Subject: CNC coordinate measuring machine

We equip and service inspection rooms for subcontract machine shops. We want a CNC coordinate measuring machine to sell under our own name, 120 a year. The rooms are held near 20 °C, but coolant mist and grit come in with the parts, and operators on two shifts don't always set a heavy part down in the middle.

It must measure over 850 × 1000 × 600 mm, travel at 130 mm/s on each of these axes, and take parts up to 1000 kg. With their fixtures, most parts stand up to 450 mm high and must pass under a probe that points straight down. We want to quote a length error within 6 µm over 500 mm, tested to ISO 10360-2.

It has to work with what we already stock. Our motorised probe head has a 14 mm shank and carries a probe and stylus of up to 0.25 kg. Our clamps use M8 screws tightened to 8 N m, so the table needs M8 threads no more than 300 mm apart. Five spare stylus modules, 13.5 mm across, and a 20 mm reference sphere must stand where the probe can reach them. Our controller cabinet stands beside the machine and gives 48 V for the motors, 12 V for the head, and 24 V for the rest. Shop air comes at 0.6 MPa, and we can count on 60 l/min.

The usual space is 1.8 × 2.6 m of floor under a 3.0 m ceiling, and our lifting gear takes 2.8 t without a part on the table.

The operator needs a hand control with a stop button. The probe must not fall when power or air fails.

This is a premium product: accuracy and a long life come before price, though we will compare offers.

**Design reasoning**

Six microns in 500 mm is very little, so stiffness and heat will decide more here than force. Two load cases matter: a 1000 kg part set down carelessly, and a drive pushing a tall structure from one side.

**What moves and what stands still**

A moving table would let the probe's structure stand still. But at 0.5 m/s² the heaviest part alone asks 500 N, and its weight wanders over the guides. A moving bridge with carriage and ram comes to about 168 kg by my estimate, so 84 N. A cantilever arm would leave three sides open for loading. With carriage and ram (39 kg, 383 N) at the end of 1 m, an aluminium arm of my beam's section, I = 1.08 × 10⁸ mm⁴, bends by FL³/3EI = 17 µm. The same beam simply supported at both ends, 1191 mm apart, bends by 2 µm. I take the moving bridge.

The part rests on granite, 1130 × 1970 × 275 mm: 1040 mm of free width and a 90 mm track for the bridge's slim leg. Taken as a beam between supports 1104 mm apart (E = 50 GPa), it sags about 3 µm under 1000 kg; half the thickness would sag eight times as much. Three supports carry it, so an uneven floor can't twist it. Two more stay 3 mm clear and catch the stone if a heavy part tips it. Beneath the stone the skirts end 8 mm lower, so it meets those screws first.

The stand is welded from 100 × 100 × 8 tube. The left supports stand on its long rail, 51.5 mm from the stone's edge. Set 250 mm in, they would let a full load tip the stone: in the front left corner of the measuring range it pulls 546 kg m about the line from the left support to the front right one, and stone, rail and bridge hold only 416. Further out it pulls 1000 × 0.477 = 477, against 1740 × 0.258 + 191 × 0.592 − 168 × 0.09 = 547. With a part straight above the single left support, that support carries 1740 × 435/948.5 + 1000 = 1798 kg, about 18 kN.

**A bridge pushed from one side**

Drives on both sides would have to be kept in step. One drive under the middle of the table would need a bridge closed beneath the stone, where the stand is. I put one precise guide on the right: a granite rail, dowelled, bonded and bolted to the table and lapped with it. The left leg only floats on the table.

Rolling guides would bring friction and wear into every reversal, so all three axes run on air. The saddle has two 90 mm pads on top, four of 80 at the sides and two of 60 under the rail's overhanging head. One 80 mm pad carries the leg. The outer side pads are sprung with 700 N each, and 175 mm either way from the middle that resists 1400 × 0.175 = 245 N m of yaw. The hold-down springs and at least 830 N of weight give (740 + 830) × 0.185 = 290 N m in pitch. I estimate that the drive's peak asks 200 N m of yaw and, with the beam this high, 235 of pitch. A top pad then sees up to 1.6 kN, or 0.25 MPa over its area, from a supply of 0.45.

The bridge weighs four times what the carriage does, so it gets a 32 × 20 ball screw. At 130 mm/s the screw turns at 390 rpm, under half the 850 at which I expect it to whip. Bridge, screw and rotor need about 170 N at 0.5 m/s². A 100 W motor of 0.32 N m would give only 100 N directly; a 3:1 belt makes that 302 N, about 250 after losses. A long screw sags and wanders, and must not push the bridge off line. So four crowned studs push the nut's plate along the screw and let it shift and yaw, while a 1.2 mm web lets it pitch.

**Beam, carriage and ram**

A solid granite beam of 150 × 255 × 1380 mm would weigh 150 kg. The hollow aluminium one weighs 46. Beam and ram are extrusions, ground, hard anodised and lapped within the coat, so the pads run on a hard face. The price is heat: aluminium grows 23 µm per metre and kelvin. The leg is aluminium too, because a steel one, 942 mm long, would grow 10 µm less per kelvin and tilt the beam.

Nine 60 mm pads close round the beam, and nine of 30 mm guide the 70 mm square ram. On both axes a 60 W gearmotor pulls a toothed belt: 0.19 N m × 30 × 0.7 over a 15.9 mm radius is 250 N, where speeding up 39 kg at 0.5 m/s² takes 20. At 130 mm/s the motor turns at 2340 rpm.

A counterweight would add the ram's 9 kg to the carriage once more. An air cylinder inside the ram does the job instead: 88 N over 463 mm² is 0.19 MPa. Its rod hangs on a spherical washer and a sliding washer, so it doesn't guide the ram. A spring-applied brake of 0.3 N m on the motor holds 0.3 × 30/0.0159 = 566 N at the belt, say 560.

**Making 120 a year**

Saddle, column and carriage are hollow and branched. At this volume I have them sand cast in A356 with 1.1° of draft, over-aged before machining so that they keep their size. Dowel holes between saddle and column, column and beam, and carriage and tower are reamed in pairs after squaring up. Large covers are vacuum formed in ABS with 3° of draft, since injection tools of that size would never pay back. Skirts and housing are laser-cut and bent. Pads, studs and seats are turned; the seats and stud tips are hardened. Motors, screw, bearings, belts, scales, cable chains and air parts are bought.

Cables enter at a panel on the guideway's rear plate, which stays in place when the hood comes off. From there they roll in one chain beside the rail, climb inside the column and roll in a second chain behind the beam. The head's lead runs down inside the ram.

Assembly starts with stand, stone and rail. Each pad is laid or slid onto its guide before its stud goes in, because only the guide keeps it there. Then come saddle and screw, column and leg, beam, carriage, ram, tower, bellows and covers, and last the joystick box and stylus rack. For service, every pad is set by a stud and locknut, but one of the beam's lies behind the ram and is reached only with the ram out, which under a 3.0 m ceiling means with the carriage off the beam.

**Check against the brief**

- *Range.* Met: 850 × 1000 × 600 between the end margins, also for a stylus that hangs straight down. It ends 2 mm above the table. That takes a column of 807 mm and a leg of 942; with both 100 mm shorter, the stylus would meet the table after 502 mm. The price is a lower first vibration, and a level probe that reaches no lower than 158 mm above the table, so low parts must stand on a block.
- *Parts 450 mm high.* Met: the stylus ball rises to 602 mm.
- *130 mm/s.* Met on all axes by the figures above.
- *1000 kg.* Met by estimate, to be tested. The four feet take 20 kN each; the average is 8.3, and a full load in the front right corner of the range brings one to about 15. The tube wall beside a support boss is the tight place: at 5 mm, 9 kN on each side across 15 mm would give roughly 180 MPa, against a yield of 235. The 8 mm wall sees 180 × (5/8)² = 70 MPa, and the long rail's bending between its posts adds 18000 × 1400/4/83700 = 75. No place in the measuring range tips the stone. Outside it, near the table's left corners, a full load can still tip it onto a catch screw, and must then be moved before measuring. The table must show where a heavy part may stand; it has no such marks yet.
- *6 µm in 500 mm.* Missed 1 K away from 20 °C, else to be tested. The scales read 0.5 µm, but 1 K moves 500 mm of aluminium by 12 µm and I fit no temperature sensors. Each scale and the part need one, and the controller must correct by them; check first that the stocked one can. Heavy parts add to this: by the beam sum above, 1000 kg midway between the right supports tilts the bridge by up to 11 µrad over 500 mm, or 5 µm at the top of a 450 mm part. This must be worked out for the real stone and its supports, then corrected in the controller or cured with a thicker stone. I expect the bridge's first vibration at 11 to 14 Hz, low because it is tall and held from one side on a short foot; the servo must be tuned below that.
- *Head.* Met: a 14 mm bore, and the balance pressure can be raised for a heavier head.
- *M8 threads.* Met: 16, at 250 mm pitch. 8 N m pulls about 5 kN, or 4 MPa in the bond. That hold isn't shown: the adhesive has to be chosen and pull-tested in granite.
- *Styli and sphere.* Six seats, met. The sphere is only partly met: in its corner thread, a straight stylus falls 7 mm short of touching the far side. For a full calibration the post moves one thread inward.
- *Air.* Met by estimate: 27 jets of 0.2 mm at about 1.6 l/min make 43, and I allow 50 of the 60 on hand.
- *Space.* Met: 1.55 × 2.34 × 2.83 m with plugs and cable bends, within 1.8 × 2.6 × 3.0. Lifting the ram out of its carriage would need 3.2 m, more than the ceiling allows, so for repair both come off the beam together. Head and covers are taken off, and the ram is tied to its box, because the brake leaves with the tower and the balance cylinder's rod is unhooked from it. Tower, belt arm, chain bracket, keeper and the X read head follow. The ram is let down 500 mm by hand and tied again, and a sling takes the weight of both. With the rear pads out, the carriage moves 21 mm forward and frees the front ones. The sling lifts ram and carriage by 240 mm, clear of the beam; the ram's top is then at 2689 − 500 + 240 = 2429 mm. Laid on the table, the ram slides out level. Afterwards the carriage is squared and the machine tested again.
- *Mass.* Met by estimate: about 2.4 t against 2.8, of which the table is 1.74 and the rail 0.19; an estimate until the first machine is weighed.
- *Supply and hand control.* Met: 48 V motors, 24 V brake, valve and switches, 5 V made from the 24 V for the scale readers, 12 V to the head, and a joystick box with a two-channel stop button.
- *Falling probe.* Met: 560 N of brake against 88 N of ram.
- *Mist and grit.* Partly met: bellows and covers close the Y guide, but the faces of beam and ram and the leg's track on the table stay open and need wiping. Wipers must clear these faces ahead of the pads; their drag has to be tested.
- *Long life.* Open: air films don't wear, but the hours that screw, belts, cable chains and bellows last on two shifts must be worked out from their makers' ratings.
- *Price.* Not costed; that takes quotes for stone, castings and bought parts at 120 a year.

**Open points**

The model that follows doesn't have these changes yet.

- Holding up its release: temperature sensors, wipers, and load marks on the table.

design.py (build123d, millimetres) builds the pieces and their assembly, and ends with product, the parts list, where each made piece names the folder of its shop programs. Its other words: bodies: what moves as one, the first standing still; joins: how the copies of a body hold; joints: a tree, each at 0 in the pose drawn; after: joints that move first; stops: copies that meet at the end of a range; couples: gears, screws, belts and cables; cables: drawn only; order: each copy with the way it comes from, and how far; show: about six seconds of the product at work; slings: cloth or cord fast to two bodies; carries: the load of its use; yearly: how many are made in a year; spec: the ratings, loads, sizes and flows of such a product; drives: what moves each axis; tools: tool points with their payload; unit: two parts of one bought reducer or screw; tolerances: datums, sizes and fits that matter, by piece. Part 1 of 5:

FILE: design.py
"""Moving-bridge CNC coordinate measuring machine, 850 x 1000 x 600, on air bearings."""

import math
from functools import cache

from build123d import *


# ---------------------------------------------------------------- sizes
# Travels from buffer to buffer, measured from the parked pose: the measuring range, and at each end 20 more on Y and 5 on X and Z
Y_RANGE, X_RANGE, Z_RANGE = (-970, 70), (-47, 813), (-600, 10)
SPEED = 130

# Granite table: 1040 of free surface beside the slim leg's track
WORK_W, TRACK_W, TABLE_L, TABLE_T, TOP = 1040, 90, 1970, 275, 625
TABLE_W, UNDER = WORK_W + TRACK_W, TOP - TABLE_T
INSERT_D, INSERT_L, INSERT_SUNK, INSERT_FIRST, INSERT_PITCH = 14, 30, 0.5, (280, 415), 250  # M8 clamping inserts, pattern

# Stand and skirts
BASE_W, SKIRT_T, SKIRT_LOW, SKIRT_HIGH, SKIRT_EAR, SKIRT_LIP = 1200, 1.5, 8, 342, 404, 24  # a stone that tilts meets its anti-tilt screw before the skirts
RECESS_X, RECESS_DEPTH, SKIRT_ROWS = (205, 1050), 120, (54, 322)
TUBE, TUBE_WALL, TUBE_R = 100, 8, 10  # frame
POST_XS, POST_YS, POST_Z, FOOT_PLATE_T = (SKIRT_T + TUBE / 2, BASE_W - SKIRT_T - TUBE / 2), (285, TABLE_L - 285), (36, 340), 12
FRAME_Z, CROSS_YS, SUPPORT_XS = 190, (433, TABLE_L / 2, TABLE_L - 433), (POST_XS[0], 1000)  # the left supports stand on the long rail
BOSS_D, BOSS_H, JACK_D, JACK_FLATS, JACK_NECK_D, JACK_TIP_R, TILT_GAP = 60, 36, 30, 36, 24, 20, 3  # levelling screws
JACK_HEX, JACK_L = (14, 32), 88  # from the ball's tip to the hexagon's ends, and to the thread's end
SUPPORT_D, SUPPORT_H, SUPPORT_BORE, SUPPORT_SUNK, SUPPORT_CONE, CUSHION_T = 80, 20, 25, 6, math.radians(118 / 2), 5
SUPPORT_APEX = SUPPORT_SUNK + SUPPORT_BORE / 2 / math.tan(SUPPORT_CONE)

# Stylus rack on its post
POST_D, POST_H, STEM_D, STEM_H, STEM_STUD, TOMMY_D, TOMMY_Z = 24, 100, 14, 80, 12, 6, 60
RACK_L, RACK_W, RACK_T, RACK_R, RACK_WEB, SPHERE_SEAT_D = 280, 26, 14, 5, 4, 13
STYLUS_SEAT_D, STYLUS_SEAT, STYLUS_WAY, SEAT_FIRST, SEAT_PITCH, SEATS_A_SIDE = 14, 7, 8, 40, 40, 3  # for probe modules of 13.5

# Y guideway: rail and drive
RAIL_X, RAIL_W, RAIL_TOP, RAIL_FOOT, RAIL_HEAD, UNDERCUT = 1268, 130, 685, (415, 555), 110, 66
HOUSE_X, HOUSE_Z, HOUSE_T, SLOT_W, PLATE_T = (TABLE_W, 1505), (408, 785), 2, 160, 20
SCREW_X, SCREW_Z, SCREW_D, LEAD, JOURNAL_D, SEAT_D = 1435, 680, 32, 20, 20, 15  # 390 rpm at full speed; the screw whips at 850
BEARING_D, BEARING_W, FRONT_FLOAT, WAVE_H = 47, 14, 1, 2.4  # the 6204 at the front, its room to grow into, and its spring as fitted
THRUST_D, THRUST_W, THRUST_PCD, THRUST_SUNK = 68, 28, 53, 4  # the flanged bearing at the back, which locates the screw
NUT_D, NUT_FLANGE, NUT_PCD, NUT_PLATE_T, FINGER_Z, FINGER_W, FINGER_T, YOKE_BASE = 50, 80, 65, 12, 57, 24, 14, 12
FLEX_GAP, FLEX_WEB, NUT_LEAF, ANVIL_D, CROWN_R, PIN_D, PIN_WAY = 10, 1.2, 41, 10, 30, 8, 12
NUT_PLATE_L = 2 * NUT_PLATE_T + FLEX_GAP
Y_SPAN, MOTOR_SUNK, MOTOR_SLIDE = 146.5, 12, (-2, 8)  # a 5M-500 belt on 20 and 60 teeth; the motor slides out to tension it, and in to take it over the flanges
CAP_DEPTH, CAP_CHIN, CAP_BROW, RIB_ROWS, HOOD_DEPTH = 108, 68, 60, (560, 28, 6), 153
PLEATS, PLEAT_DEPTH, BELLOWS_W = 47, 12, 154
SLIDER_X, SLIDER_L, STIFFENER_ROOM = (52, 63), 3, 80  # the bellows' stiffeners stand beside the pads' track
PANEL_X, PANEL_Z, PANEL_SIZE, PANEL_T, PANEL_OFF = 1315, 490, (340, 116), 3, 140  # connector panel

# Air bearings
FILM = 0.05  # 5 to 10 microns on the machine
WAY_PLACE, WAY_RA = 0.02, 0.2  # the faces of pads, beam and ram lie in this band, and are lapped to this roughness and flat within 0.001 over a pad's width
PAD_T = {90: 18, 80: 18, 60: 18, 30: 14}
PAD_POCKET_D, PAD_POCKET, PORT_Z, PORT_DEPTH, BARB_L = 16.2, 5, 5, 6, 12
PORT_FLAT = 0.7  # depth of the flat on a pad's rim, on which the M5 fitting's gasket seals
JET_D, JET_L, JET_SUNK, JET_FIT, FEED_RING, FEED_GROOVE = 3, 2, 0.3, 2.98, 0.6, 0.15  # FEED_RING: as a part of the pad's diameter
SEAT_T, SEAT_CONE, SEAT_RELIEF, TIP_R, STUD_L = 5, 3.5, 3, 3, {"Ball stud": 36, "Short ball stud": 24}
STACK_H = {"Disc spring A16": 2.15, "Disc spring B16": 1.5, "Disc spring C16": 1.5}  # two discs in series; free 2.5, 2.1 and 1.8, they press 700, 370 and 95 N
NUT_SEAT, Z_NUT_SEAT, Z_REAR_SEAT = 42, 27, 37  # from a guide face to where the locknut bears

# Bridge
SADDLE_Y, SADDLE_L, SADDLE_TOP, NECK_W, CHEEK_DROP, DECK_GAP = 1440, 460, 788, 140, 120, 23
Y_TOP_PADS, Y_SIDE_PADS, Y_SIDE_DROP, Y_UNDER_IN = 185, 175, 45, 32
KEEPER_ARM, KEEPER_NOSE, X_KEEPER_SIZE, Y_KEEPER_SIZE = 18, 20, (72, 20), (60, 18)  # each keeper's width, and the thickness of its post
COLUMN_X, COLUMN_W, COLUMN_WALL, FLANGE_L, FLANGE_T, BOLT_Y = 1241, 150, 12, 436, 24, 200
COVER_Y, COVER_Z, COVER_W, COVER_R, COVER_BOW, COVER_GAP = (1210, 1546, 1675), (792, 1594), 208, 18, (15, 46), 2  # COVER_BOW: how far the nose leans back at half and full height
HEAD_LOW, HEAD_OUT, HEAD_R, HEAD_Y = 1470, 116, 10, (1292, 1576)  # the shoulder under the beam; the ram cover clears it with the buffer pressed home
CORBEL_BACK, CORBEL_LOW, COLLAR_W, COLLAR_H, BROW_DROP = 1698, 1520, 186, 2, 24
LEG_W, LEG_L, LEG_WALL, LEG_R, LEG_LOW, LEG_TOP_T, LEG_FOOT_T = 100, 200, 4, 8, 633, 20, 15
LEG_PORT_IN, LEG_GUSSET, LEG_SOCKET_WALL, LEG_SOCKET_R, LEG_HEAD_SUNK = 10, 22, 3.5, 7, 7  # the screw ports in its corners, and the foot's socket
BEAM_L, BEAM_Y, BEAM_W, BEAM_LOW, BEAM_H, BEAM_SIDE, BEAM_FLANGE, BEAM_EDGE = 1380, 1400, 150, 1595, 255, 15, 20, 1
BEAM_TOP, BEAM_BACK, BEAM_MID = BEAM_LOW + BEAM_H, BEAM_Y + BEAM_W, BEAM_Y + BEAM_W / 2
BAND_Z, BAND_W, BAND_DEPTH, STRIP_T = 1720, 80, 2, 1  # the channel between the two front tracks, and the bright strip in it
END_T, DUCT_BACK, DUCT_Z, DUCT_T, DUCT_PAST, DUCT_LIPS = 10, 1748, (1596, 1848), 1.5, 14, (1610, 1625)
BEAM_CAP_Y, BEAM_CAP_Z, BEAM_CAP_DEPTH = (1393, 1757), (1588, 1857), {"Left beam cap": 37, "Right beam cap": 87}
X_BELT_Y, X_BELT_X, SHELF_Z, SHELF_T, SHELF_W, SHELF_DROP, SHELF_SCREW_DROP = 1660, (35, 1345), 1776, 6, 70, 50, 14  # a 5M-2720 belt

# Carriage and ram
RAM_X, RAM_Y, RAM_W, RAM_BORE, RAM_Z, RAM_CAP_T = 227, 1305, 70, 58, (1500, 2665), 24
CARRIAGE_L, X_PADS_X, X_PADS_DROP, BOX_Z, Z_PADS_Z = 340, 135, (38, 215), (1558, 2025), (1580, 2000)
BOX_HALF, TONGUE_HALF, TONGUE_LOW, READER_SEAT = RAM_W / 2 + Z_NUT_SEAT, 45, 1618, 43.5
TOWER_Y, TOWER_Z, TOWER_T, TOWER_HEAD_T = (1352, 1438), (1912, 2780), 6, 16
ROD_WAY, ROD_SEAT_D, ROD_SEAT, ROD_END, ROD_LIFT, SLIDE_T, SWIVEL_T = 9, 26, 8, 12, 0.5, 1, 4  # the balance rod's floating seat
ELBOW_D, ELBOW_THREAD, ELBOW_RISE, ELBOW_REACH = 10, 6, 15, 18  # the air fitting on the rod's end
Z_BELT_X, Z_BELT_Z = RAM_X + 22, (1960, 2730)  # a 5M-1640 belt
MOUNT_W, MOUNT_T, SPIGOT_L, SHANK_D, HEAD_W, CASE_H, TILT_DROP, KNUCKLE_NOSE, PROBE_L = 84, 12, 18, 14, 62, 45, 110, 37, 119
HEAD_TOP, HEAD_LEAD_OFF = RAM_Z[0] - MOUNT_T, 21
NOSE_Y, WING_Y, STEP_Y, FRONT_RIM, REAR_RIM, REAR_BACK_Y, REAR_TOP_Y = 1170, 1280, 1305, 1390, 1352, 1700, 1546
NOSE_W, STEP_W, WING_W, LAP = 164, 204, 420, 7
NOSE_LOW, WING_LOW, REAR_LOW, SHOULDER_Z = 1547, 1768, 1860, (1962, 2105)
FLARE_Z, FLARE_ANGLE, FLARE_LAP, FLARE_DRAFT, FLARE_R, FLARE_BACK_R, REAR_R = 1974, 43, 10, 7, (60, 110), (90, 170), 50  # the rear cover's flare; its round and hollow radii at rim and back
SWEEP_Z, SWEEP_R, REAR_TOP_R = (2060, 2640), 600, 16  # its back sweeps in between these heights
COVER_TOP = 2820

# Belt drives (HTD 5M, 15 wide), end stops, scales and boards
TOOTH, SMALL_TEETH, LARGE_TEETH, BELT_W, BELT_T, HUB_L, PULLEY_UP = 5, 20, 60, 15, 1.2, 7, 11
SMALL_R, LARGE_R = (round(n * TOOTH / 2 / math.pi - BELT_T / 2, 2) for n in (SMALL_TEETH, LARGE_TEETH))
BELT_UP, STRAND = PULLEY_UP + HUB_L + 2, SMALL_R + BELT_T + 0.05  # from a motor's face to the belt; from a loop's middle to its back
CLAMP_L, CLAMP_T, CLAMP_PITCH, GEARMOTOR_L, BRAKE_L, SERVO_L, PILOT_D = 26, 8, 24, 140, 30, 140, 20
AXLE_HOLE, COLLAR_D, TENSION_UP, TAKE_UP = 8.4, 20, 6, (-12, 4)  # an idler slides in to take its belt, and out to tension it
AXLE_D = 7.99  # 8 g6: the standing inner rings of an idler's 608 bearings slide on, between shoulder and E-clip
GUARD_L, GUARD_H, GUARD_LIP, GUARD_T = 140, 66, 24, 1.5
STOP_T, STOP_H, STOP_L, STOP_BOLTS, BUFFER_H, BUFFER_UP, BUFFER_OFF = 20, 48, 70, 54, 15, 32, 11
SWITCH_L, SWITCH_BACK = 35, 11  # it lies behind the 9 that the buffer can give, and trips 19 before the buffer on Y, 4 on X and Z
READER_REACH, SCALE_W, SCALE_T = 31, 12, 0.5
MANIFOLD_L, MANIFOLD_W, MANIFOLD_H, PORT_PITCH = 130, 20, 16, 10
BOARD_T, BOARD_R, BOARD_UP, AXIS_BOARD, JOY_BOARD = 1.6, 3, 8, (100, 70), (96, 190)
AXIS_PLUGS = {"trunk": (0, -25), "low": (-29, 22), "high": (-13, 22), "valve": (3, 22), "reader": (25, 22), "second reader": (25, 9)}

# Cable chains, clamps and plugs
CHAIN_H, CHAIN_WALL, CHAIN_SIDE, CHAIN_R, CHAIN_SPARE, LINK, LINK_BAR, CHAIN_INSIDE = 23, 2.5, 8, 75, 40, 33, 12, {"Y": 50, "X": 38}
BRACKET_T, BRACKET_H, BRACKET_BOLTS, LANE = 2, 40, 28, 8
Y_CHAIN_X, Y_CHAIN_END, Y_TRAY_Y, Y_TRAY_OUT, Y_TRAY_LIP, Y_BRACKET_Y = 1440, 1385, (800, 1930), 1480, 20, (1300, 1420)
X_CHAIN_Y, X_CHAIN_END, X_TRAY_Y, X_TRAY_Z, X_TRAY_T, X_TRAY_WALL, X_TRAY_LIP = 1712, 217, (1674, 1745), 1600, 4, (8, 26), 12
FEED_X, U_TURN_Y, NECK_WAY, RISER_X = 1320, 860, (1328, 750), 285  # middles of the rows of cables: on the Y tray, into the saddle's neck as (y, z), up the carriage
CABLE_BAR, CABLE_UP, CLIP_R, CLIP_TAB, CLIP_T = (12, 72, 17), 10, 3.5, 9, 2
LOOP_DROP = 50  # the head cable hangs straight this far under the tower's clip before its loop begins
SOCKET_L, MOTOR_SOCKET_D, MOTOR_PLUG_L, HEAD_SOCKET_D = 10, 16, 34, 14

# Formed covers, and the joystick box
SHELL, RIM_GAP, DRAFT, CAST_DRAFT = 3, 0.5, 3, 1.1
JOY_AT, JOY_W, JOY_L, JOY_RIM, JOY_H, JOY_BASE_T, JOY_FOOT = (141, 184), 142, 236, 4, 77, 8, 6
JOY_PLUGS = {"XY stick": (-22, 72), "Z stick": (-22, -66), "stop": (33, 0), "mode key": (30, -40), "point key": (30, -66), "speed key": (30, 56), "lead": (6, -50)}
GRIP_X, GRIP_PITCH, JOY_FEET_IN = -22, 64, 14
GLAND_UP, GLAND_WALL = 29, SHELL + 0.1  # the case comes off the tool this thick at the gland

# Threads: pitch and clearance hole; heads of ISO 4762 and ISO 7380; ISO 4035 nuts, across flats and high
PITCH = {3: 0.5, 4: 0.7, 5: 0.8, 6: 1, 8: 1.25, 10: 1.5, 16: 2, 20: 2.5}
CLEAR = {3: 3.4, 4: 4.5, 5: 5.5, 6: 6.6, 8: 9, 10: 11, 16: 17.5}
CAP_HEAD, BUTTON_HEAD = {3: 5.5, 4: 7, 5: 8.5, 6: 10, 8: 13, 10: 16, 16: 24}, {4: 7.6, 5: 9.5}
HEX_KEY = {3: 2.5, 4: 3, 5: 4, 6: 5, 8: 6, 10: 8, 16: 14}
NUT = {8: (13, 4), 12: (18, 6), 16: (24, 8), 20: (30, 10), 22: (27, 4), 30: (46, 15)}
POST_STUD, CLINCH_HOLE = 8, 6.4

X, Y, Z = Vector(1, 0, 0), Vector(0, 1, 0), Vector(0, 0, 1)
STANDING = (Align.CENTER, Align.CENTER, Align.MIN)
CUT = Mode.SUBTRACT


# ---------------------------------------------------------------- layout
def on(x, y, z, up=Z, along=None):
    """A place whose own z points up, and whose own x points along (level, if left out)."""
    return Location(Plane((x, y, z), x_dir=along or (X if up.Z else Z.cross(up)), z_dir=up))


def point(place, x=0, y=0, z=0):
    return (place * Pos(x, y, z)).position


class Kit:
    """Copies of one piece on one body. Copies of one name are numbered in the order of their kits."""

    listed = []

    def __init__(self, name, body, *places):
        first = sum(len(k.places) for k in Kit.listed if k.name == name) + 1
        self.name, self.body, self.places, self.at = name, body, places, places[0]
        self.copies = [f"{name}-{first + i}" for i in range(len(places))]
        self.one = self.copies[0]
        Kit.listed.append(self)

    def each(self, *pattern):
        """A pattern in the piece's own frame, repeated on every copy."""
        return [p * q for p in self.places for q in pattern]

    def sees(self, other):
        """The places of another kit, in this piece's own frame."""
        return [self.at.inverse() * p for p in other.places]


class Screws(Kit):
    """Screws with their places under the head. grip: what they pass before the thread."""

    def __init__(self, d, length, grip, body, places, kind="Cap screw"):
        super().__init__(f"{kind} M{d}x{length}", body, *places)
        self.d, self.length, self.grip = d, length, grip


class Posts(Screws):
    """Hexagon spacers with the button screws that hold a formed cover on them."""

    def __init__(self, height, body, places, wall=SHELL):
        Kit.__init__(self, f"Spacer M5x{height}", body, *places)
        self.d, self.length, self.grip = 5, POST_STUD, 0
        self.screws = Screws(5, 10, wall, body, self.each(Pos(0, 0, height + wall)), "Button screw")


class Board:
    """A circuit board on spacers."""

    def __init__(self, name, size, body, place):
        self.board = Kit(name, body, place * Pos(0, 0, BOARD_UP))
        corners = board_holes(size)
        self.spacers = Screws(3, 6, 0, body, [place * c for c in corners], "Board spacer")
        self.screws = Screws(3, 6, BOARD_T, body, self.board.each(*[c * Pos(0, 0, BOARD_T) for c in corners]))

    def plug(self, name, rise=30):
        """The last two corners of a lead that comes down on one of the sockets."""
        x, y = (AXIS_PLUGS | JOY_PLUGS)[name]
        return [point(self.board.at, x, y, BOARD_T + up) for up in (rise, 0)]


def board_holes(size):
    rows = 3 if size[1] > 150 else 2
    return GridLocations(size[0] - 10, (size[1] - 10) / (rows - 1), 2, rows).locations


def pad_port(d):
    return on(d / 2 - PORT_FLAT, 0, PORT_Z, X)


class AirPad:
    """A pad on a guide face, its feed along its own x, with orifice, seat, ball stud and locknut; a sprung one has disc springs under the seat."""

    def __init__(self, d, body, face, nut_seat=NUT_SEAT, spring=None):
        self.d, self.face, self.nut_seat = d, face, nut_seat
        self.pad = Kit(f"Air pad {d}", body, face * Pos(0, 0, FILM))
        self.barb = Kit("Hose barb", body, self.pad.at * pad_port(d))
        self.jet = Kit("Orifice", body, self.pad.at * Pos(0, 0, JET_SUNK))
        floor = self.pad.at * Pos(0, 0, PAD_T[d] - PAD_POCKET)
        self.springs = [Kit(spring, body, floor)] if spring else []
        self.seat = Kit("Ball seat", body, floor * Pos(0, 0, STACK_H.get(spring, 0)))
        tip = SEAT_T - SEAT_CONE + TIP_R * (math.sqrt(2) - 1)
        self.stud = Kit("Short ball stud" if nut_seat == Z_NUT_SEAT else "Ball stud", body, self.seat.at * Pos(0, 0, tip))
        self.nut = Kit("Nut M12x1", body, face * Pos(0, 0, nut_seat))

    def feed(self, lead_in=14):
        """The last two corners of its tube."""
        return [point(self.barb.at, z=BARB_L + out) for out in (lead_in, 0)]


class EndStop:
    """A block on a guide face with a rubber buffer and a photoelectric switch. hit: where the slide meets the buffer, own x toward the slide."""

    def __init__(self, body, hit):
        self.block = Kit("Stop block", body, hit * Pos(-BUFFER_H - STOP_T / 2, 0, 0))
        self.bolts = Screws(6, 55, STOP_H, body, self.block.each(*[Pos(0, s * STOP_BOLTS / 2, STOP_H) for s in (-1, 1)]))
        self.buffer = Kit("Buffer", body, self.block.at * on(STOP_T / 2, -BUFFER_OFF, BUFFER_UP, X))
        self.switch = Kit("Limit switch", body, self.block.at * on(STOP_T / 2 + BUFFER_H - SWITCH_BACK, BUFFER_OFF, BUFFER_UP, -X))
        self.nut = Kit("Nut M8x1", body, self.block.at * on(-STOP_T / 2, BUFFER_OFF, BUFFER_UP, -X))

    def lead(self, out=13):
        """The first two corners of the switch's lead."""
        return [point(self.switch.at, z=SWITCH_L + n) for n in (0, out)]


class BeltDrive:
    """A gearmotor with its pulley, a toothed idler on two bearings, and the belt. motor, idler: places on the wall that carries each; own x runs from motor to idler.
    The tension screw stands reach beyond the idler, on a plate of thickness grip."""

    def __init__(self, axis, body, unit, motor, idler, reach, grip):
        self.case, self.output = Kit(unit, body, motor), Kit(f"{unit} shaft", f"{axis} pulley", motor)
        self.plug = Kit("Motor plug", body, motor * SOCKET_OF[unit])
        self.screws = Screws(4, 12, SHELF_T, body, self.case.each(*[p * Pos(0, 0, SHELF_T) for p in GEARMOTOR_HOLES]))
        self.pulley = Kit("Pulley 20", f"{axis} pulley", motor * Pos(0, 0, PULLEY_UP))
        self.grub = Kit("Set screw M4x6", f"{axis} pulley", self.pulley.at * on(0, 11, HUB_L / 2, Y))
        self.axle, self.nut = Kit("Idler axle", body, idler * Pos(0, 0, SHELF_T)), Kit("Nut M8", body, idler * Rot(180, 0, 0))
        self.tension = Screws(5, reach + COLLAR_D // 2, grip, body, self.axle.each(on(reach, 0, TENSION_UP, X)))
        self.idler = Kit("Idler", f"{axis} idler", idler * Pos(0, 0, BELT_UP - 2))
        seats = self.idler.each(Pos(0, 0, 0), Pos(0, 0, BELT_W + 4 - 7))
        self.inner, self.outer = Kit("Bearing 608 inner", body, *seats), Kit("Bearing 608 outer", f"{axis} idler", *seats)
        self.clip = Kit("E-clip", body, self.idler.at * Pos(0, 0, BELT_W + 4.03))
        self.belt = Kit(f"{axis} belt", body, motor * Pos(0, 0, BELT_UP))


class Chain:
    """A cable chain, as the run that lies in its tray and the run that the slide carries. end: under the moving end link, own x toward the bend;
    ahead, back: how far the slide goes that way and the other."""

    def __init__(self, axis, base, slide, end, ahead, back):
        self.inside, self.lower_run, self.upper_run = CHAIN_INSIDE[axis], CHAIN_SPARE + back / 2, CHAIN_SPARE + ahead / 2
        self.lower, self.upper = Kit(f"{axis} chain lower run", base, end * Pos((ahead - back) / 2, 0, -2 * CHAIN_R)), Kit(f"{axis} chain upper run", slide, end)
        self.holes = [Pos(LINK_BAR, s * self.inside / 4, CHAIN_WALL) for s in (-1, 1)]
        self.lower_screws, self.upper_screws = (Screws(5, 8, CHAIN_WALL, run.body, run.each(*self.holes), "Button screw") for run in (self.lower, self.upper))

    def way(self, off):
        """A cable's way from the fixed end to the moving one, off the chain's middle."""
        bend = [(CHAIN_R * math.sin(a), CHAIN_R * (1 - math.cos(a))) for a in map(math.radians, (0, 25, 50, 70))]
        lower, upper = (
            [point(run.at, x, -off, CHAIN_H / 2 + up * z) for x, z in [(0, 0), *[(straight + x, z) for x, z in bend]]]
            for run, straight, up in ((self.lower, self.lower_run, 1), (self.upper, self.upper_run, -1))
        )
        return [*lower, self.upper.body, *upper[::-1]]


def clinch_nuts(screws):
    """Under a tray or bracket."""
    return Kit("Clinch nut", screws.body, *screws.each(on(0, 0, -screws.grip - BRACKET_T, -Z)))


def cable_clamp(body, place):
    """The cables run along its own x."""
    bar, (_, long, high) = Kit("Cable clamp", body, place), CABLE_BAR
    return bar, Screws(4, 25, high, body, bar.each(*[Pos(0, s * (long / 2 - 6), high) for s in (-1, 1)]))


def cable_clip(body, place):
    """The cable runs along its own x."""
    clip = Kit("Cable clip", body, place)
    return clip, Screws(4, 10, CLIP_T, body, clip.each(Pos(0, CLIP_TAB, CLIP_T)))


def clamp(body, place):
    plate = Kit("Belt clamp", body, place)
    return plate, Screws(4, 16, CLAMP_T, body, plate.each(*[Pos(0, s * CLAMP_PITCH / 2, CLAMP_T) for s in (-1, 1)]))


def reader(body, place):
    head = Kit("Read head", body, place)
    return head, Screws(4, 16, 7, body, head.each(Pos(0, -12, 7), Pos(0, 12, 7)))


def manifold(body, place):
    bar = Kit("Manifold", body, place)
    return bar, Screws(4, 25, MANIFOLD_H, body, bar.each(*[Pos(-5, s * (MANIFOLD_L / 2 - 9), MANIFOLD_H) for s in (-1, 1)]))


def manifold_port(k):
    """The mouth of one of the ten 4 mm ports."""
    return MANIFOLD_W / 2 + 2, (k - 4.5) * PORT_PITCH, MANIFOLD_H / 2


def blanks(bar, *ports):
    """Plugs for the ports that take no tube."""
    return Kit("Blanking plug", bar.body, *bar.each(*[on(*manifold_port(k), X) for k in ports]))


GEARMOTOR_HOLES, SERVO_HOLES, THRUST_HOLES = (PolarLocations(r, 4, 45).locations for r in (22, 23, THRUST_PCD / 2))
CAP_HOLES, CORNER_HOLES = PolarLocations(30, 4, 45).locations, GridLocations(54, 54, 2, 2).locations
NUT_HOLES = [Rot(0, 0, a) * Pos(NUT_PCD / 2, 0) for a in (45, 90, 135, 225, 270, 315)]
SOCKET_OF = {"Servomotor": on(0, -24, 15 - SERVO_L, -Y), "Gearmotor": on(18, 0, 11 - GEARMOTOR_L, X), "Brake gearmotor": on(-18, 0, 11 - GEARMOTOR_L - BRAKE_L, -X), "Head case": on(-HEAD_W / 2, 0, -14, -X)}

# Stand
STAND_LEGS = Kit("Stand leg", "frame", *[on(x, y, POST_Z[0], Z, way) for x, way in zip(POST_XS, (-X, X)) for y in POST_YS])
LONG_RAILS = Kit("Long rail", "frame", *[on(x, POST_YS[0] + TUBE / 2, FRAME_Z, Y, way) for x, way in zip(POST_XS, (-X, X))])
CROSS_RAILS = Kit("Cross rail", "frame", *[on(POST_XS[0] + TUBE / 2, y, FRAME_Z, X) for y in CROSS_YS])
FOOT_PLATES = Kit("Foot plate", "frame", *STAND_LEGS.each(Pos(0, 0, -FOOT_PLATE_T)))
FEET = Kit("Levelling foot", "frame", *STAND_LEGS.each(Pos(0, 0, -POST_Z[0])))
FOOT_NUTS = Kit("Nut M20", "frame", *FOOT_PLATES.each(Rot(180, 0, 0)))
# three supports carry the stone; the last two stay clear of it, against tilting
SUPPORTS = [(SUPPORT_XS[i], CROSS_YS[j], gap) for i, j, gap in ((0, 1, 0), (1, 0, 0), (1, 2, 0), (0, 0, TILT_GAP), (0, 2, TILT_GAP))]
BOSSES = Kit("Support boss", "frame", *[Pos(x, y, FRAME_Z + TUBE / 2) for x, y, _ in SUPPORTS])
JACK_NUTS = Kit("Nut M30x1.5", "frame", *BOSSES.each(Pos(0, 0, BOSS_H)))
SUPPORT_PADS = Kit("Support pad", "frame", *[Pos(x, y, UNDER - CUSHION_T - SUPPORT_H - gap) for x, y, gap in SUPPORTS])
JACKS = Kit("Support screw", "frame", *SUPPORT_PADS.each(Pos(0, 0, SUPPORT_APEX - JACK_TIP_R * (1 / math.sin(SUPPORT_CONE) - 1))))
CUSHIONS = Kit("Support cushion", "frame", *SUPPORT_PADS.each(Pos(0, 0, SUPPORT_H)))
LEFT_SKIRT = Kit("Left skirt", "frame", Pos(0, 0, SKIRT_LOW))
RIGHT_SKIRT = Kit("Right skirt", "frame", Pos(BASE_W, 0, SKIRT_LOW))
FRONT_SKIRT = Kit("Front skirt", "frame", Pos(0, SKIRT_T, SKIRT_LOW))
REAR_SKIRT = Kit("Rear skirt", "frame", Pos(0, TABLE_L - SKIRT_T, SKIRT_LOW))
SKIRT_SPOTS = [(y, z) for y in POST_YS for z in SKIRT_ROWS] + [(TABLE_L / 2, FRAME_Z)]
SIDE_SCREWS = Screws(5, 8, SKIRT_T, "frame", [on(x, y, z, way) for x, way in ((0, -X), (BASE_W, X)) for y, z in SKIRT_SPOTS], "Button screw")
FRONT_SCREWS, REAR_SCREWS = (Screws(5, 8, SKIRT_T, "frame", [on(x, y, z, way) for x in (15, BASE_W - 15) for z in SKIRT_ROWS], "Button screw") for y, way in ((0, -Y), (TABLE_L, Y)))
FRONT_CLINCH, REAR_CLINCH = (Kit("Clinch nut", "frame", *k.each(on(0, 0, -2 * SKIRT_T, -Z))) for k in (FRONT_SCREWS, REAR_SCREWS))
AIR_UNIT = Kit("Air unit", "frame", on(800, TABLE_L - RECESS_DEPTH, 230, Y))
AIR_SCREWS = Screws(5, 10, 3, "frame", AIR_UNIT.each(Pos(-90, 62, 3), Pos(90, 62, 3)))
AIR_CLINCH = Kit("Clinch nut", "frame", *AIR_SCREWS.each(on(0, 0, -3 - SKIRT_T, -Z)))

# Table and what stands on it
TABLE = Kit("Granite table", "frame", Pos(0, 0, UNDER))
INSERTS = Kit("Table insert", "frame", *[Pos(INSERT_FIRST[0] + i * INSERT_PITCH, INSERT_FIRST[1] + j * INSERT_PITCH, TOP - INSERT_SUNK) for i in range(4) for j in range(4)])
SPHERE_POST = Kit("Sphere post", "frame", INSERTS.places[-1] * Pos(0, 0, INSERT_SUNK))
RACK_STEM = Kit("Rack stem", "frame", SPHERE_POST.at * Pos(0, 0, POST_H))
RACK = Kit("Stylus rack", "frame", RACK_STEM.at * Pos(0, 0, STEM_H))
SPHERE = Kit("Reference sphere", "frame", RACK.at * Pos(0, 0, RACK_WEB))
FIXTURE = Kit("Fixture plate", "frame", Pos(620, 650, TOP))
RISER = Kit("Fixture block", "frame", FIXTURE.at * Pos(0, 0, 30))
WORKPIECE = Kit("Workpiece", "frame", RISER.at * Pos(0, 0, 120))
STYLUS_TREE = Kit("Stylus tree", "frame", Pos(168, 545, TOP))

# Y guideway
RAIL = Kit("Granite rail", "frame", Pos(RAIL_X, PLATE_T, RAIL_TOP))
RAIL_OUT, RAIL_IN, RAIL_WEB, BOLT_Z = RAIL_X + RAIL_W / 2, RAIL_X - RAIL_W / 2, RAIL_X + RAIL_W / 2 - UNDERCUT, sum(RAIL_FOOT) / 2
RAIL_BOLTS = Screws(16, 140, RAIL_WEB - 25 - TABLE_W, "frame", [on(RAIL_WEB - 25, TABLE_L / 2 + 400 * i, BOLT_Z, X) for i in range(-2, 3)])
RAIL_DOWELS = Kit("Dowel 16x60", "frame", *[on(TABLE_W - 30, TABLE_L / 2 + s * 600, BOLT_Z, X) for s in (-1, 1)])
Y_SCALE = Kit("Y scale", "frame", on(RAIL_IN, SADDLE_Y + SADDLE_L / 2 + sum(Y_RANGE) / 2, RAIL_TOP - 100, -X))
Y_STOPS = [EndStop("frame", on(RAIL_OUT, SADDLE_Y + s * SADDLE_L / 2 + end, RAIL_TOP - 60, X, -s * Y)) for s, end in zip((-1, 1), Y_RANGE)]
FRONT_PLATE = Kit("Front plate", "frame", on(SCREW_X, 0, SCREW_Z, -Y))
REAR_PLATE = Kit("Rear plate", "frame", on(SCREW_X, TABLE_L, SCREW_Z, Y))
PLATE_SPOTS = [(1165, BOLT_Z), (1235, BOLT_Z), (1235, RAIL_TOP - RAIL_HEAD / 2), (1300, RAIL_TOP - RAIL_HEAD / 2)]
FRONT_BOLTS, REAR_BOLTS = (Screws(8, 40, PLATE_T, "frame", [on(x, y, z, way) for x, z in PLATE_SPOTS]) for y, way in ((0, -Y), (TABLE_L, Y)))
FRONT_BEARING = FRONT_PLATE.at * Pos(0, 0, -BEARING_W - FRONT_FLOAT)
WAVE_SPRING = Kit("Wave spring", "frame", FRONT_BEARING * Pos(0, 0, -WAVE_H))  # takes the play out of the floating bearing
SCREW_OUTER, SCREW_INNER = Kit("Bearing 6204 outer", "frame", FRONT_BEARING), Kit("Bearing 6204 inner", "Y screw", FRONT_BEARING)
BEARING_CAP = Kit("Bearing cap", "frame", FRONT_PLATE.at)
CAP_SCREWS = Screws(4, 14, 6, "frame", BEARING_CAP.each(*[p * Pos(0, 0, 6) for p in CAP_HOLES]))
THRUST_OUTER = Kit("Thrust bearing outer", "frame", REAR_PLATE.at * Pos(0, 0, THRUST_SUNK - PLATE_T - THRUST_W))
THRUST_INNER = Kit("Thrust bearing inner", "Y screw", THRUST_OUTER.at)
THRUST_BOLTS = Screws(6, 40, THRUST_W, "frame", THRUST_OUTER.each(*[p * on(0, 0, 0, -Z) for p in THRUST_HOLES]))
BALL_SCREW = Kit("Ball screw", "Y screw", on(SCREW_X, 0, SCREW_Z, Y))
FRONT_LOCKNUT, REAR_LOCKNUT = (Kit("Bearing locknut", "Y screw", seat * Pos(0, 0, wide)) for seat, wide in ((FRONT_BEARING, BEARING_W), (THRUST_OUTER.at, THRUST_W)))
SERVO = Kit("Servomotor", "frame", on(SCREW_X, TABLE_L - PLATE_T + MOTOR_SUNK, SCREW_Z - Y_SPAN, Y, Z))
SERVO_SHAFT = Kit("Servomotor shaft", "Y motor", SERVO.at)
SERVO_PLUG = Kit("Motor plug", "frame", SERVO.at * SOCKET_OF[SERVO.name])
SERVO_SCREWS = Screws(5, 16, PLATE_T - MOTOR_SUNK, "frame", SERVO.each(*[Pos(*p.position) * Pos(0, 0, PLATE_T - MOTOR_SUNK) for p in SERVO_HOLES]))
SERVO_PULLEY = Kit("Pulley 20", "Y motor", SERVO.at * Pos(0, 0, 14))
SERVO_GRUB = Kit("Set screw M4x6", "Y motor", SERVO_PULLEY.at * on(0, 11, HUB_L / 2, Y))
Y_BELT = Kit("Y belt", "frame", SERVO_PULLEY.at * Pos(0, 0, HUB_L + 2))
SCREW_PULLEY = Kit("Pulley 60", "Y screw", on(SCREW_X, Y_BELT.at.position.Y + BELT_W + 2 + HUB_L, SCREW_Z, -Y))
SCREW_GRUB = Kit("Set screw M4x6", "Y screw", SCREW_PULLEY.at * on(0, 12.5, HUB_L / 2, Y))
Y_BOARD = Board("Axis board", AXIS_BOARD, "frame", on(1270, TABLE_L, 550, Y))
INNER_COVER = Kit("Inner cover", "frame", Pos(HOUSE_X[0], 0, HOUSE_Z[1]))
OUTER_COVER = Kit("Outer cover", "frame", Pos(HOUSE_X[1], 0, HOUSE_Z[1]))
PLATE_YS = (PLATE_T / 2, TABLE_L - PLATE_T / 2)
INNER_SCREWS = Screws(5, 10, HOUSE_T, "frame", [p for y in PLATE_YS for p in (on(1160, y, HOUSE_Z[1]), on(HOUSE_X[0], y, 700, -X))], "Button screw")
OUTER_SCREWS = Screws(5, 10, HOUSE_T, "frame", [p for y in PLATE_YS for p in (on(1380, y, HOUSE_Z[1]), on(HOUSE_X[1], y, 740, X), on(HOUSE_X[1], y, 520, X), on(1250, y, HOUSE_Z[0], -Z))], "Button screw")
HOUSE_MID = sum(HOUSE_X) / 2
FRONT_CAP = Kit("Front cap", "frame", on(HOUSE_MID, 0, HOUSE_Z[0], -Y))
REAR_HOOD = Kit("Rear hood", "frame", on(HOUSE_MID, TABLE_L, HOUSE_Z[0], Y))
CHIN_POSTS, FACE_POSTS = (Posts(depth - SHELL, "frame", [on(HOUSE_MID + s * 128, 0, z, -Y) for s in (-1, 1)]) for depth, z in ((CAP_CHIN, 445), (CAP_DEPTH, 574)))  # screwed on from outside
HOOD_POSTS = Posts(HOOD_DEPTH - SHELL, "frame", [on(HOUSE_MID + s * 160, TABLE_L, z, Y) for s in (-1, 1) for z in (575, 750)])
PANEL = Kit("Connector panel", "frame", on(PANEL_X, TABLE_L + PANEL_OFF, PANEL_Z, Y))  # on the rear plate, so that the hood comes off free of the harness
PANEL_POSTS = Posts(PANEL_OFF, "frame", PANEL.each(*[p * Pos(0, 0, -PANEL_OFF) for p in GridLocations(PANEL_SIZE[0] - 20, PANEL_SIZE[1] - 26, 2, 2).locations]), PANEL_T)
PANEL_Y, ROW_Z = TABLE_L + PANEL_OFF + PANEL_T, PANEL_Z - 20
SOCKET_KEYS = {"Joystick socket": (0,), "Motor socket": (0, 60), "Signal socket": (0, 120), "Head socket": (0, 180)}  # each takes its own plug only
SOCKETS = JOY_SOCKET, MOTOR_SOCKET, SIGNAL_SOCKET, HEAD_SOCKET = [Kit(name, "frame", on(1250 + 50 * k, PANEL_Y, ROW_Z, Y)) for k, name in enumerate(SOCKET_KEYS)]
PLUG_L, JOY_PLUG = 52, Kit("Joystick plug", "frame", JOY_SOCKET.at)
GLANDS = Kit("Cable gland", "frame", on(1190, PANEL_Y, ROW_Z, Y), on(1190, PANEL_Y, ROW_Z + 45, Y))  # air, air unit's lead
SOCKET_NUTS, GLAND_NUTS = (Kit(name, "frame", *[at * on(0, 0, -PANEL_T, -Z) for at in row]) for name, row in (("Panel nut", [kit.at for kit in SOCKETS]), ("Nut M16x1.5", GLANDS.places)))
FRONT_BELLOWS = Kit("Front bellows", "frame", on(RAIL_X, PLATE_T, RAIL_TOP, Y))
REAR_BELLOWS = Kit("Rear bellows", "frame", on(RAIL_X, SADDLE_Y + SADDLE_L / 2, RAIL_TOP, Y))

# Bridge: saddle, floating nut, column, leg
SADDLE = Kit("Saddle", "bridge", Pos(RAIL_X, SADDLE_Y, RAIL_TOP))
CHEEK = RAIL_W / 2 + NUT_SEAT
Y_TOP = [AirPad(90, "bridge", SADDLE.at * on(0, s * Y_TOP_PADS, 0, Z, -s * Y)) for s in (-1, 1)]
Y_SIDE = [AirPad(80, "bridge", SADDLE.at * on(side * RAIL_W / 2, s * Y_SIDE_PADS, -Y_SIDE_DROP, side * X, -s * Y), spring=spring) for side, spring in ((-1, None), (1, "Disc spring A16")) for s in (-1, 1)]
# Two sprung pads hold the saddle down. With the weight they resist 290 N m of pitch, and the side springs 245 of yaw; the drive's peak asks 235 and 200.
Y_UNDER = [AirPad(60, "bridge", SADDLE.at * on(RAIL_W / 2 - Y_UNDER_IN, s * Y_TOP_PADS, -RAIL_HEAD, -Z, -s * Y), spring="Disc spring B16") for s in (-1, 1)]
Y_KEEPERS = Kit("Saddle keeper", "bridge", *SADDLE.each(*[on(CHEEK, s * Y_TOP_PADS, -RAIL_HEAD - NUT_SEAT, Z, -Y) for s in (-1, 1)]))
Y_KEEPER_BOLTS = Screws(8, 50, RAIL_HEAD + NUT_SEAT - CHEEK_DROP, "bridge", Y_KEEPERS.each(*[on(s * 18, -Y_KEEPER_SIZE[1] / 2, 0, -Z) for s in (-1, 1)]))
Y_MANIFOLD, Y_MANIFOLD_SCREWS = manifold("bridge", SADDLE.at * Pos(-33, 0, NUT_SEAT))
Y_BLANKS = blanks(Y_MANIFOLD, 0)
Y_READER, Y_READER_SCREWS = reader("bridge", on(RAIL_IN - SCALE_T - READER_REACH, SADDLE_Y + SADDLE_L / 2, Y_SCALE.at.position.Z, Y, X))
YOKE = Kit("Nut yoke", "bridge", Pos(RAIL_X + CHEEK, SADDLE_Y, SCREW_Z))
YOKE_REACH = SCREW_X - RAIL_X - CHEEK
YOKE_BOLTS = Screws(8, 25, YOKE_BASE, "bridge", YOKE.each(*[on(YOKE_BASE, y, z, X) for y in (-36, 36) for z in (-25, 15)]))
BALL_NUT = Kit("Ball nut", "bridge", on(SCREW_X, SADDLE_Y + NUT_PLATE_L - NUT_PLATE_T / 2, SCREW_Z, Y))
NUT_PLATE = Kit("Nut plate", "bridge", BALL_NUT.at)
NUT_SCREWS = Screws(8, 25, 15, "bridge", BALL_NUT.each(*[p * Pos(0, 0, 15) for p in NUT_HOLES]))
ANVILS = Kit("Anvil", "bridge", *NUT_PLATE.each(*[Pos(0, s * FINGER_Z, -NUT_PLATE_L) for s in (-1, 1)]))
NUT_PIN = Kit("Dowel 8x24", "bridge", YOKE.at * on(2, 0, 0, X))
PIN_GRUB = Kit("Set screw M6x10", "bridge", YOKE.at * on(YOKE_BASE / 2, 0, -PIN_D / 2 - 10, -Z))
PLUNGER = Kit("Spring plunger", "bridge", YOKE.at * Pos(YOKE_BASE / 2, 0, PIN_D / 2))  # holds the pin on the set screw with 40 N; the peak torque asks 30
THRUST_STUDS, THRUST_NUTS = (Kit(name, "bridge", *YOKE.each(*[on(YOKE_REACH, s * y, z, s * Y) for s in (-1, 1) for z in (-FINGER_Z, FINGER_Z)])) for name, y in (("Thrust stud", NUT_PLATE_T / 2), ("Nut M12x1", NUT_PLATE_T + FINGER_T)))
Y_TRAY = Kit("Y tray", "frame", Pos(RAIL_WEB, Y_TRAY_Y[0], RAIL_FOOT[0]))
Y_TRAY_SCREWS = Screws(5, 10, BRACKET_T, "frame", [on(RAIL_WEB + BRACKET_T, sum(Y_TRAY_Y) / 2 + 515 * i, RAIL_FOOT[0] + BRACKET_BOLTS, X) for i in (-1, 0, 1)], "Button screw")
Y_BRACKET = Kit("Y chain bracket", "bridge", Pos(RAIL_X + CHEEK, Y_BRACKET_Y[0], RAIL_FOOT[0] + 2 * CHAIN_R))
Y_BRACKET_SCREWS = Screws(5, 10, BRACKET_T, "bridge", Y_BRACKET.each(*[on(BRACKET_T, y, BRACKET_BOLTS, X) for y in (20, 100)]), "Button screw")
Y_CHAIN = Chain("Y", "frame", "bridge", on(Y_CHAIN_X, Y_CHAIN_END, Y_BRACKET.at.position.Z + BRACKET_T, Z, Y), Y_RANGE[1], -Y_RANGE[0])
Y_TRAY_NUTS, Y_BRACKET_NUTS = clinch_nuts(Y_CHAIN.lower_screws), clinch_nuts(Y_CHAIN.upper_screws)
Y_CABLES, Y_CABLES_SCREWS = cable_clamp("bridge", on(RAIL_X + CHEEK, NECK_WAY[0], RAIL_TOP + 15, X, Z))
COLUMN = Kit("Column", "bridge", Pos(COLUMN_X, SADDLE_Y, SADDLE_TOP))
COLUMN_BOLTS = Screws(10, 45, FLANGE_T, "bridge", COLUMN.each(*[Pos(x, s * BOLT_Y, FLANGE_T) for x in (-24, 58) for s in (-1, 1)]))
COLUMN_DOWELS = Kit("Dowel 8x24", "bridge", *COLUMN.each(*[Pos(-5, s * BOLT_Y, -14) for s in (-1, 1)]))
COLUMN_FRONT = Kit("Column front cover", "bridge", on(COLUMN_X, COVER_Y[1] - 1, COVER_Z[0], -Y))
COLUMN_REAR = Kit("Column rear cover", "bridge", on(COLUMN_X, COVER_Y[1] + 1, COVER_Z[0], Y))
COLUMN_HEAD = Kit("Column head cover", "bridge", on(COLUMN_X, COVER_Y[1] + 1, HEAD_LOW, Y))
COLUMN_SIDE_WALL = COLUMN_FRONT.at * Pos(COVER_W / 2, 0, 0) * Rot(0, -DRAFT, 0)  # the front cover is screwed on by its outer side, square to the draft
COLUMN_SIDE_POSTS = [Posts(high, "bridge", [COLUMN_SIDE_WALL * on(-SHELL - high, z - COVER_Z[0], ahead, X) for z in zs]) for high, ahead, zs in ((25, 60, (860, 1300)), (15, 240, (860,)))]
HEAD_COVER_SCREWS = Screws(5, 10, SHELL, "bridge", [on(COLUMN_X + s * 45, CORBEL_BACK + SHELL, 1555, Y) for s in (-1, 1)], "Button screw")
COLUMN_REAR_POSTS = Posts(65, "bridge", [on(COLUMN_X, COVER_Y[2] - SHELL - 65, z, Y) for z in (900, 1280)])
LEG = Kit("Leg tube", "bridge", Pos(LEG_W / 2, BEAM_Y + LEG_L / 2, LEG_LOW))
LEG_TOP = Kit("Leg top", "bridge", Pos(LEG_W / 2, BEAM_Y + LEG_L / 2, BEAM_LOW - LEG_TOP_T))
LEG_FOOT = Kit("Leg foot", "bridge", Pos(LEG_W / 2, BEAM_Y + LEG_L / 2, TOP + NUT_SEAT - LEG_FOOT_T))
LEG_PORTS = GridLocations(LEG_W - 2 * LEG_PORT_IN, LEG_L - 2 * LEG_PORT_IN, 2, 2).locations
LEG_TOP_SCREWS = Screws(6, 25, LEG_TOP_T - LEG_HEAD_SUNK, "bridge", LEG_TOP.each(*[p * Pos(0, 0, LEG_TOP_T - LEG_HEAD_SUNK) for p in LEG_PORTS]))
LEG_FOOT_SCREWS = Screws(6, 25, LEG_FOOT_T, "bridge", LEG_FOOT.each(*[p * on(0, 0, 0, -Z) for p in LEG_PORTS]))
LEG_PAD = AirPad(80, "bridge", on(LEG_W / 2, BEAM_Y + LEG_L / 2, TOP, Z, Y))
LEG_TUBE_Y = 72  # where the pad's tube passes the foot

# Bridge: beam and X drive
BEAM = Kit("Beam", "bridge", Pos(0, BEAM_Y, BEAM_LOW))
LEG_BOLTS, HEAD_BOLTS = (Screws(10, 40, BEAM_FLANGE, "bridge", [Pos(x + s * half, BEAM_MID + t * 45, BEAM_LOW + BEAM_FLANGE) for s in (-1, 1) for t in (-1, 1)]) for x, half in ((LEG_W / 2, 20), (COLUMN_X, 52)))
BEAM_DOWELS = Kit("Dowel 8x24", "bridge", *[Pos(COLUMN_X + s * 52, BEAM_MID, BEAM_LOW - 14) for s in (-1, 1)])
BEAM_STRIP = Kit("Beam strip", "bridge", on(BEAM_L / 2, BEAM_Y + BAND_DEPTH, BAND_Z, -Y))
X_SCALE = Kit("X scale", "bridge", on(RAM_X + TONGUE_HALF + sum(X_RANGE) / 2, BEAM_BACK, 1678, Y))  # between the rear pads' tracks
X_STOPS = [EndStop("bridge", on(RAM_X + s * TONGUE_HALF + end, BEAM_BACK, 1735, Y, -s * X)) for s, end in zip((-1, 1), X_RANGE)]  # they meet the carriage's tongue
END_PLATES = Kit("Beam end plate", "bridge", on(-END_T, BEAM_Y, BEAM_LOW, X), on(BEAM_L, BEAM_Y, BEAM_LOW, X))
BEAM_ENDS = ((-END_T, -X), (BEAM_L + END_T, X))
END_SCREWS = Screws(6, 20, END_T, "bridge", [on(x, BEAM_MID + s * 28, z, way) for x, way in BEAM_ENDS for s in (-1, 1) for z in (BEAM_LOW + 12, BEAM_TOP - 12)])
IDLER_SHELF = Kit("Idler shelf", "bridge", on(0, X_BELT_Y, SHELF_Z, Z, X))
MOTOR_SHELF = Kit("Motor shelf", "bridge", on(BEAM_L, X_BELT_Y, SHELF_Z, Z, -X))
SHELF_SCREWS = Screws(6, 16, END_T, "bridge", [on(x, X_BELT_Y + s * 22, SHELF_Z - SHELF_SCREW_DROP, way) for x, way in BEAM_ENDS for s in (-1, 1)])
X_DRIVE = BeltDrive("X", "bridge", "Gearmotor", *[on(x, X_BELT_Y, SHELF_Z - SHELF_T, Z, -X) for x in X_BELT_X[::-1]], X_BELT_X[0] + END_T, END_T)
X_TRAY = Kit("X tray", "bridge", Pos(0, X_TRAY_Y[0], X_TRAY_Z))
X_TRAY_SCREWS = Screws(4, 20, END_T, "bridge", [on(x, X_TRAY_Y[0] + X_TRAY_WALL[0] / 2, X_TRAY_Z + z, way) for x, way in BEAM_ENDS for z in (7, 20)])
X_BOARD = Board("Axis board", AXIS_BOARD, "bridge", on(BEAM_L + END_T, 1625, 1675, X))
GUARDS = Kit("Belt guard", "bridge", on(0, DUCT_LIPS[1], SHELF_Z + 2, Z, X), on(BEAM_L, DUCT_LIPS[1], SHELF_Z + 2 + GUARD_H, -Z, -X))
GUARD_SCREWS = Screws(4, 10, GUARD_T, "bridge", GUARDS.each(*[on(GUARD_T, 11, z, X) for z in (8, GUARD_H - 8)]), "Button screw")
DUCT = Kit("Drive cover", "bridge", Pos(-DUCT_PAST, DUCT_BACK, DUCT_Z[0]))
DUCT_SCREWS = Screws(4, 10, DUCT_T, "bridge", [p for x in (-END_T / 2, BEAM_L + END_T / 2) for p in (on(x, 1690, DUCT_Z[1]), on(x, DUCT_BACK, 1700, Y), on(x, DUCT_BACK, 1820, Y))], "Button screw")
CAP_SPOTS = [(1440, 1660), (1440, 1785), (1715, 1785)]
CAP_CROWN = SHELL + 0.08  # the caps come off the tool this thick on their crowns
LEFT_CAP = Kit("Left beam cap", "bridge", on(-1, sum(BEAM_CAP_Y) / 2, sum(BEAM_CAP_Z) / 2, -X, Y))
RIGHT_CAP = Kit("Right beam cap", "bridge", on(BEAM_L + 1, sum(BEAM_CAP_Y) / 2, sum(BEAM_CAP_Z) / 2, X, Y))
LEFT_POSTS, RIGHT_POSTS = (Posts(depth + 1 - END_T - SHELL, "bridge", [on(x, y, z, way) for y, z in CAP_SPOTS], CAP_CROWN) for depth, (x, way) in zip(BEAM_CAP_DEPTH.values(), BEAM_ENDS))
BEAM_WAY, DUCT_WAY, SWITCH_WAY, COLUMN_WAY = (BEAM_MID + 15, 1722), (X_CHAIN_Y, 1635), (BEAM_BACK + BUFFER_UP, 1746), 1645  # cable ways: (y, z) through the end plates, y out of the column

# Carriage
CARRIAGE = Kit("Carriage", "carriage", Pos(RAM_X, BEAM_Y, BEAM_TOP))

X_TOP = [AirPad(60, "carriage", CARRIAGE.at * on(s * X_PADS_X, BEAM_W / 2, 0, Z, -s * X)) for s in (-1, 1)]
X_SPOTS = [(-X_PADS_X, X_PADS_DROP[0], X), (0, X_PADS_DROP[1], Z), (X_PADS_X, X_PADS_DROP[0], -X)]
X_FRONT = [AirPad(60, "carriage", CARRIAGE.at * on(x, 0, -drop, -Y, feed)) for x, drop, feed in X_SPOTS]  # the lower one, behind the ram, is set once; the upper two square the carriage
X_BACK = [AirPad(60, "carriage", CARRIAGE.at * on(x, BEAM_W, -drop, Y, feed), spring="Disc spring B16") for x, drop, feed in X_SPOTS]
X_UNDER = AirPad(60, "carriage", on(RAM_X, BEAM_MID, BEAM_LOW, -Z, Y), spring="Disc spring B16")
CARRIAGE_BACK, DECK_TOP, BOX_FRONT = BEAM_BACK + NUT_SEAT, BEAM_TOP + NUT_SEAT, RAM_Y - BOX_HALF
KEEPER = Kit("Keeper", "carriage", Pos(RAM_X, CARRIAGE_BACK, BEAM_LOW - NUT_SEAT))
KEEPER_BOLTS = Screws(8, 80, TONGUE_LOW - KEEPER.at.position.Z, "carriage", KEEPER.each(*[on(s * 25, -X_KEEPER_SIZE[1] / 2, 0, -Z) for s in (-1, 1)]))
# nine pads on two levels: rear and left ones are fixed, front and right ones sprung; the lower left pair stops the ram turning
Z_SPOTS = [(Y, 0, Z_REAR_SEAT, None), (-Y, 0, Z_NUT_SEAT, "Disc spring C16"), (X, 0, Z_NUT_SEAT, "Disc spring C16")]
Z_LOW, Z_HIGH = (
    [AirPad(30, "carriage", on(*(Vector(RAM_X, RAM_Y + y, z) + way * (RAM_W / 2)), way, feed), seat, spring) for way, y, seat, spring in Z_SPOTS + [(-X, y, Z_NUT_SEAT, None) for y in left]]
    for z, feed, left in zip(Z_PADS_Z, (Z, -Z), ((-18, 18), (0,)))
)
X_MANIFOLD, X_MANIFOLD_SCREWS = manifold("carriage", on(RAM_X, BEAM_BACK + 5, DECK_TOP, Z, -Y))
Z_MANIFOLD, Z_MANIFOLD_SCREWS = manifold("carriage", on(RAM_X - 12, BOX_FRONT, 1825, -Y))
Z_BLANKS, END_PLUG = blanks(Z_MANIFOLD, 5), Kit("End plug", "carriage", Z_MANIFOLD.at * on(3, -MANIFOLD_L / 2 - 2, MANIFOLD_H / 2, -Y))
X_READER, X_READER_SCREWS = reader("carriage", on(RAM_X + READER_SEAT, BEAM_BACK + SCALE_T + READER_REACH, X_SCALE.at.position.Z, X, -Y))
Z_READER, Z_READER_SCREWS = reader("carriage", on(RAM_X + 26, RAM_Y + RAM_W / 2 + SCALE_T + READER_REACH, BOX_Z[1], Z, -Y))
BELT_ARM = Kit("Belt arm", "carriage", on(RAM_X, CARRIAGE_BACK, X_DRIVE.belt.at.position.Z + BELT_W / 2, Y))
ARM_L = X_BELT_Y - STRAND - CARRIAGE_BACK
ARM_BOLTS = Screws(6, 55, 43, "carriage", BELT_ARM.each(Pos(-21, 0, 43), Pos(21, 0, 43)))
X_CLAMP, X_CLAMP_SCREWS = clamp("carriage", BELT_ARM.at * Pos(0, 0, ARM_L))
X_BRACKET = Kit("X chain bracket", "carriage", Pos(RAM_X - TONGUE_HALF, CARRIAGE_BACK, X_TRAY_Z + X_TRAY_T + 2 * CHAIN_R))
X_BRACKET_SCREWS = Screws(5, 10, BRACKET_T, "carriage", X_BRACKET.each(*[on(TONGUE_HALF + s * 20, BRACKET_T, -BRACKET_BOLTS, Y) for s in (-1, 1)]), "Button screw")
X_CHAIN = Chain("X", "bridge", "carriage", on(X_CHAIN_END, X_CHAIN_Y, X_BRACKET.at.position.Z, Z, -X), -X_RANGE[0], X_RANGE[1])
X_BRACKET_NUTS = clinch_nuts(X_CHAIN.upper_screws)
X_CABLES, X_CABLES_SCREWS = cable_clamp("carriage", on(RISER_X, CARRIAGE_BACK, BEAM_TOP - 15, Y, Z))
TOWER = Kit("Tower", "carriage", Pos(RAM_X, TOWER_Y[1], TOWER_Z[0]))
TOWER_SIDES = [(RAM_X + s * (BOX_HALF + TOWER_T), s * X) for s in (-1, 1)]
TOWER_BOLTS = Screws(6, 16, TOWER_T, "carriage", [on(x, 1367, z, way) for x, way in TOWER_SIDES for z in (1940, 1968, 1996)])
TOWER_DOWELS = Kit("Dowel 6x16", "carriage", *[on(TOWER_SIDES[1][0], 1367, z, -X) for z in (1923, 2013)])
TOWER_HEAD = Kit("Tower head", "carriage", Pos(RAM_X, RAM_Y, TOWER_Z[1] - TOWER_HEAD_T))
TOWER_HEAD_BOLTS = Screws(6, 16, TOWER_T, "carriage", [on(x, y, TOWER_Z[1] - TOWER_HEAD_T / 2, way) for x, way in TOWER_SIDES for y in (1367, 1415)])
Z_STOPS = [EndStop("carriage", on(RAM_X - BOX_HALF, 1394, z, X, way)) for z, way in ((RAM_Z[1] + Z_RANGE[0], Z), (RAM_Z[1] + RAM_CAP_T + Z_RANGE[1], -Z))]
Z_DRIVE = BeltDrive("Z", "carriage", "Brake gearmotor", *[on(Z_BELT_X, TOWER_Y[1], z, -Y, Z) for z in Z_BELT_Z], TOWER_Z[1] - Z_BELT_Z[1], TOWER_HEAD_T)
Z_BOARD = Board("Axis board", AXIS_BOARD, "carriage", on(RAM_X, TOWER_Y[1], 2160, Y))
REGULATOR = Kit("Balance regulator", "carriage", on(RAM_X + 20, TOWER_Y[1], 2320, Y))
REGULATOR_SCREWS = Screws(4, 10, 4, "carriage", REGULATOR.each(Pos(-24, 0, 4), Pos(24, 0, 4)))
PISTON = Kit("Balance piston", "carriage", Pos(RAM_X, RAM_Y, TOWER_Z[1]))
# The rod hangs free to shift 1.5 and to tilt, so that the cylinder doesn't guide the ram; the lower nut stays clear of the tower's head.
SLIDE_WASHER = Kit("Slide washer", "carriage", PISTON.at * Pos(0, 0, -ROD_SEAT))
SWIVEL_WASHER = Kit("Spherical washer", "carriage", SLIDE_WASHER.at * Pos(0, 0, SLIDE_T))
PISTON_NUT, LIFT_NUT = (Kit("Lock nut M6", "carriage", at) for at in (SWIVEL_WASHER.at * Pos(0, 0, SWIVEL_T), PISTON.at * on(0, 0, -TOWER_HEAD_T - ROD_LIFT, -Z)))
ROD_ELBOW = Kit("Rod elbow", "carriage", PISTON.at * Pos(0, 0, ROD_END - ELBOW_THREAD))
TOWER_CLIP, TOWER_CLIP_SCREW = cable_clip("carriage", on(RAM_X - BOX_HALF, TOWER_Y[0] + 10, 2395, X, -Z))
RAM_FRONT = Kit("Ram front cover", "carriage", on(RAM_X, FRONT_RIM, NOSE_LOW, -Y))
RAM_REAR = Kit("Ram rear cover", "carriage", on(RAM_X, REAR_RIM, REAR_LOW, Y))
WING_POSTS = Posts(75, "carriage", [on(RAM_X + s * 108, WING_Y + SHELL + 75, 1845, -Y) for s in (-1, 1)])
NOSE_POST = Posts(105, "carriage", [on(RAM_X, NOSE_Y + SHELL + 105, TOWER_Z[1] - TOWER_HEAD_T / 2, -Y)])
BACK_POSTS = Posts(REAR_BACK_Y - SHELL - CARRIAGE_BACK, "carriage", [on(RAM_X + s * 105, CARRIAGE_BACK, 1880, Y) for s in (-1, 1)])
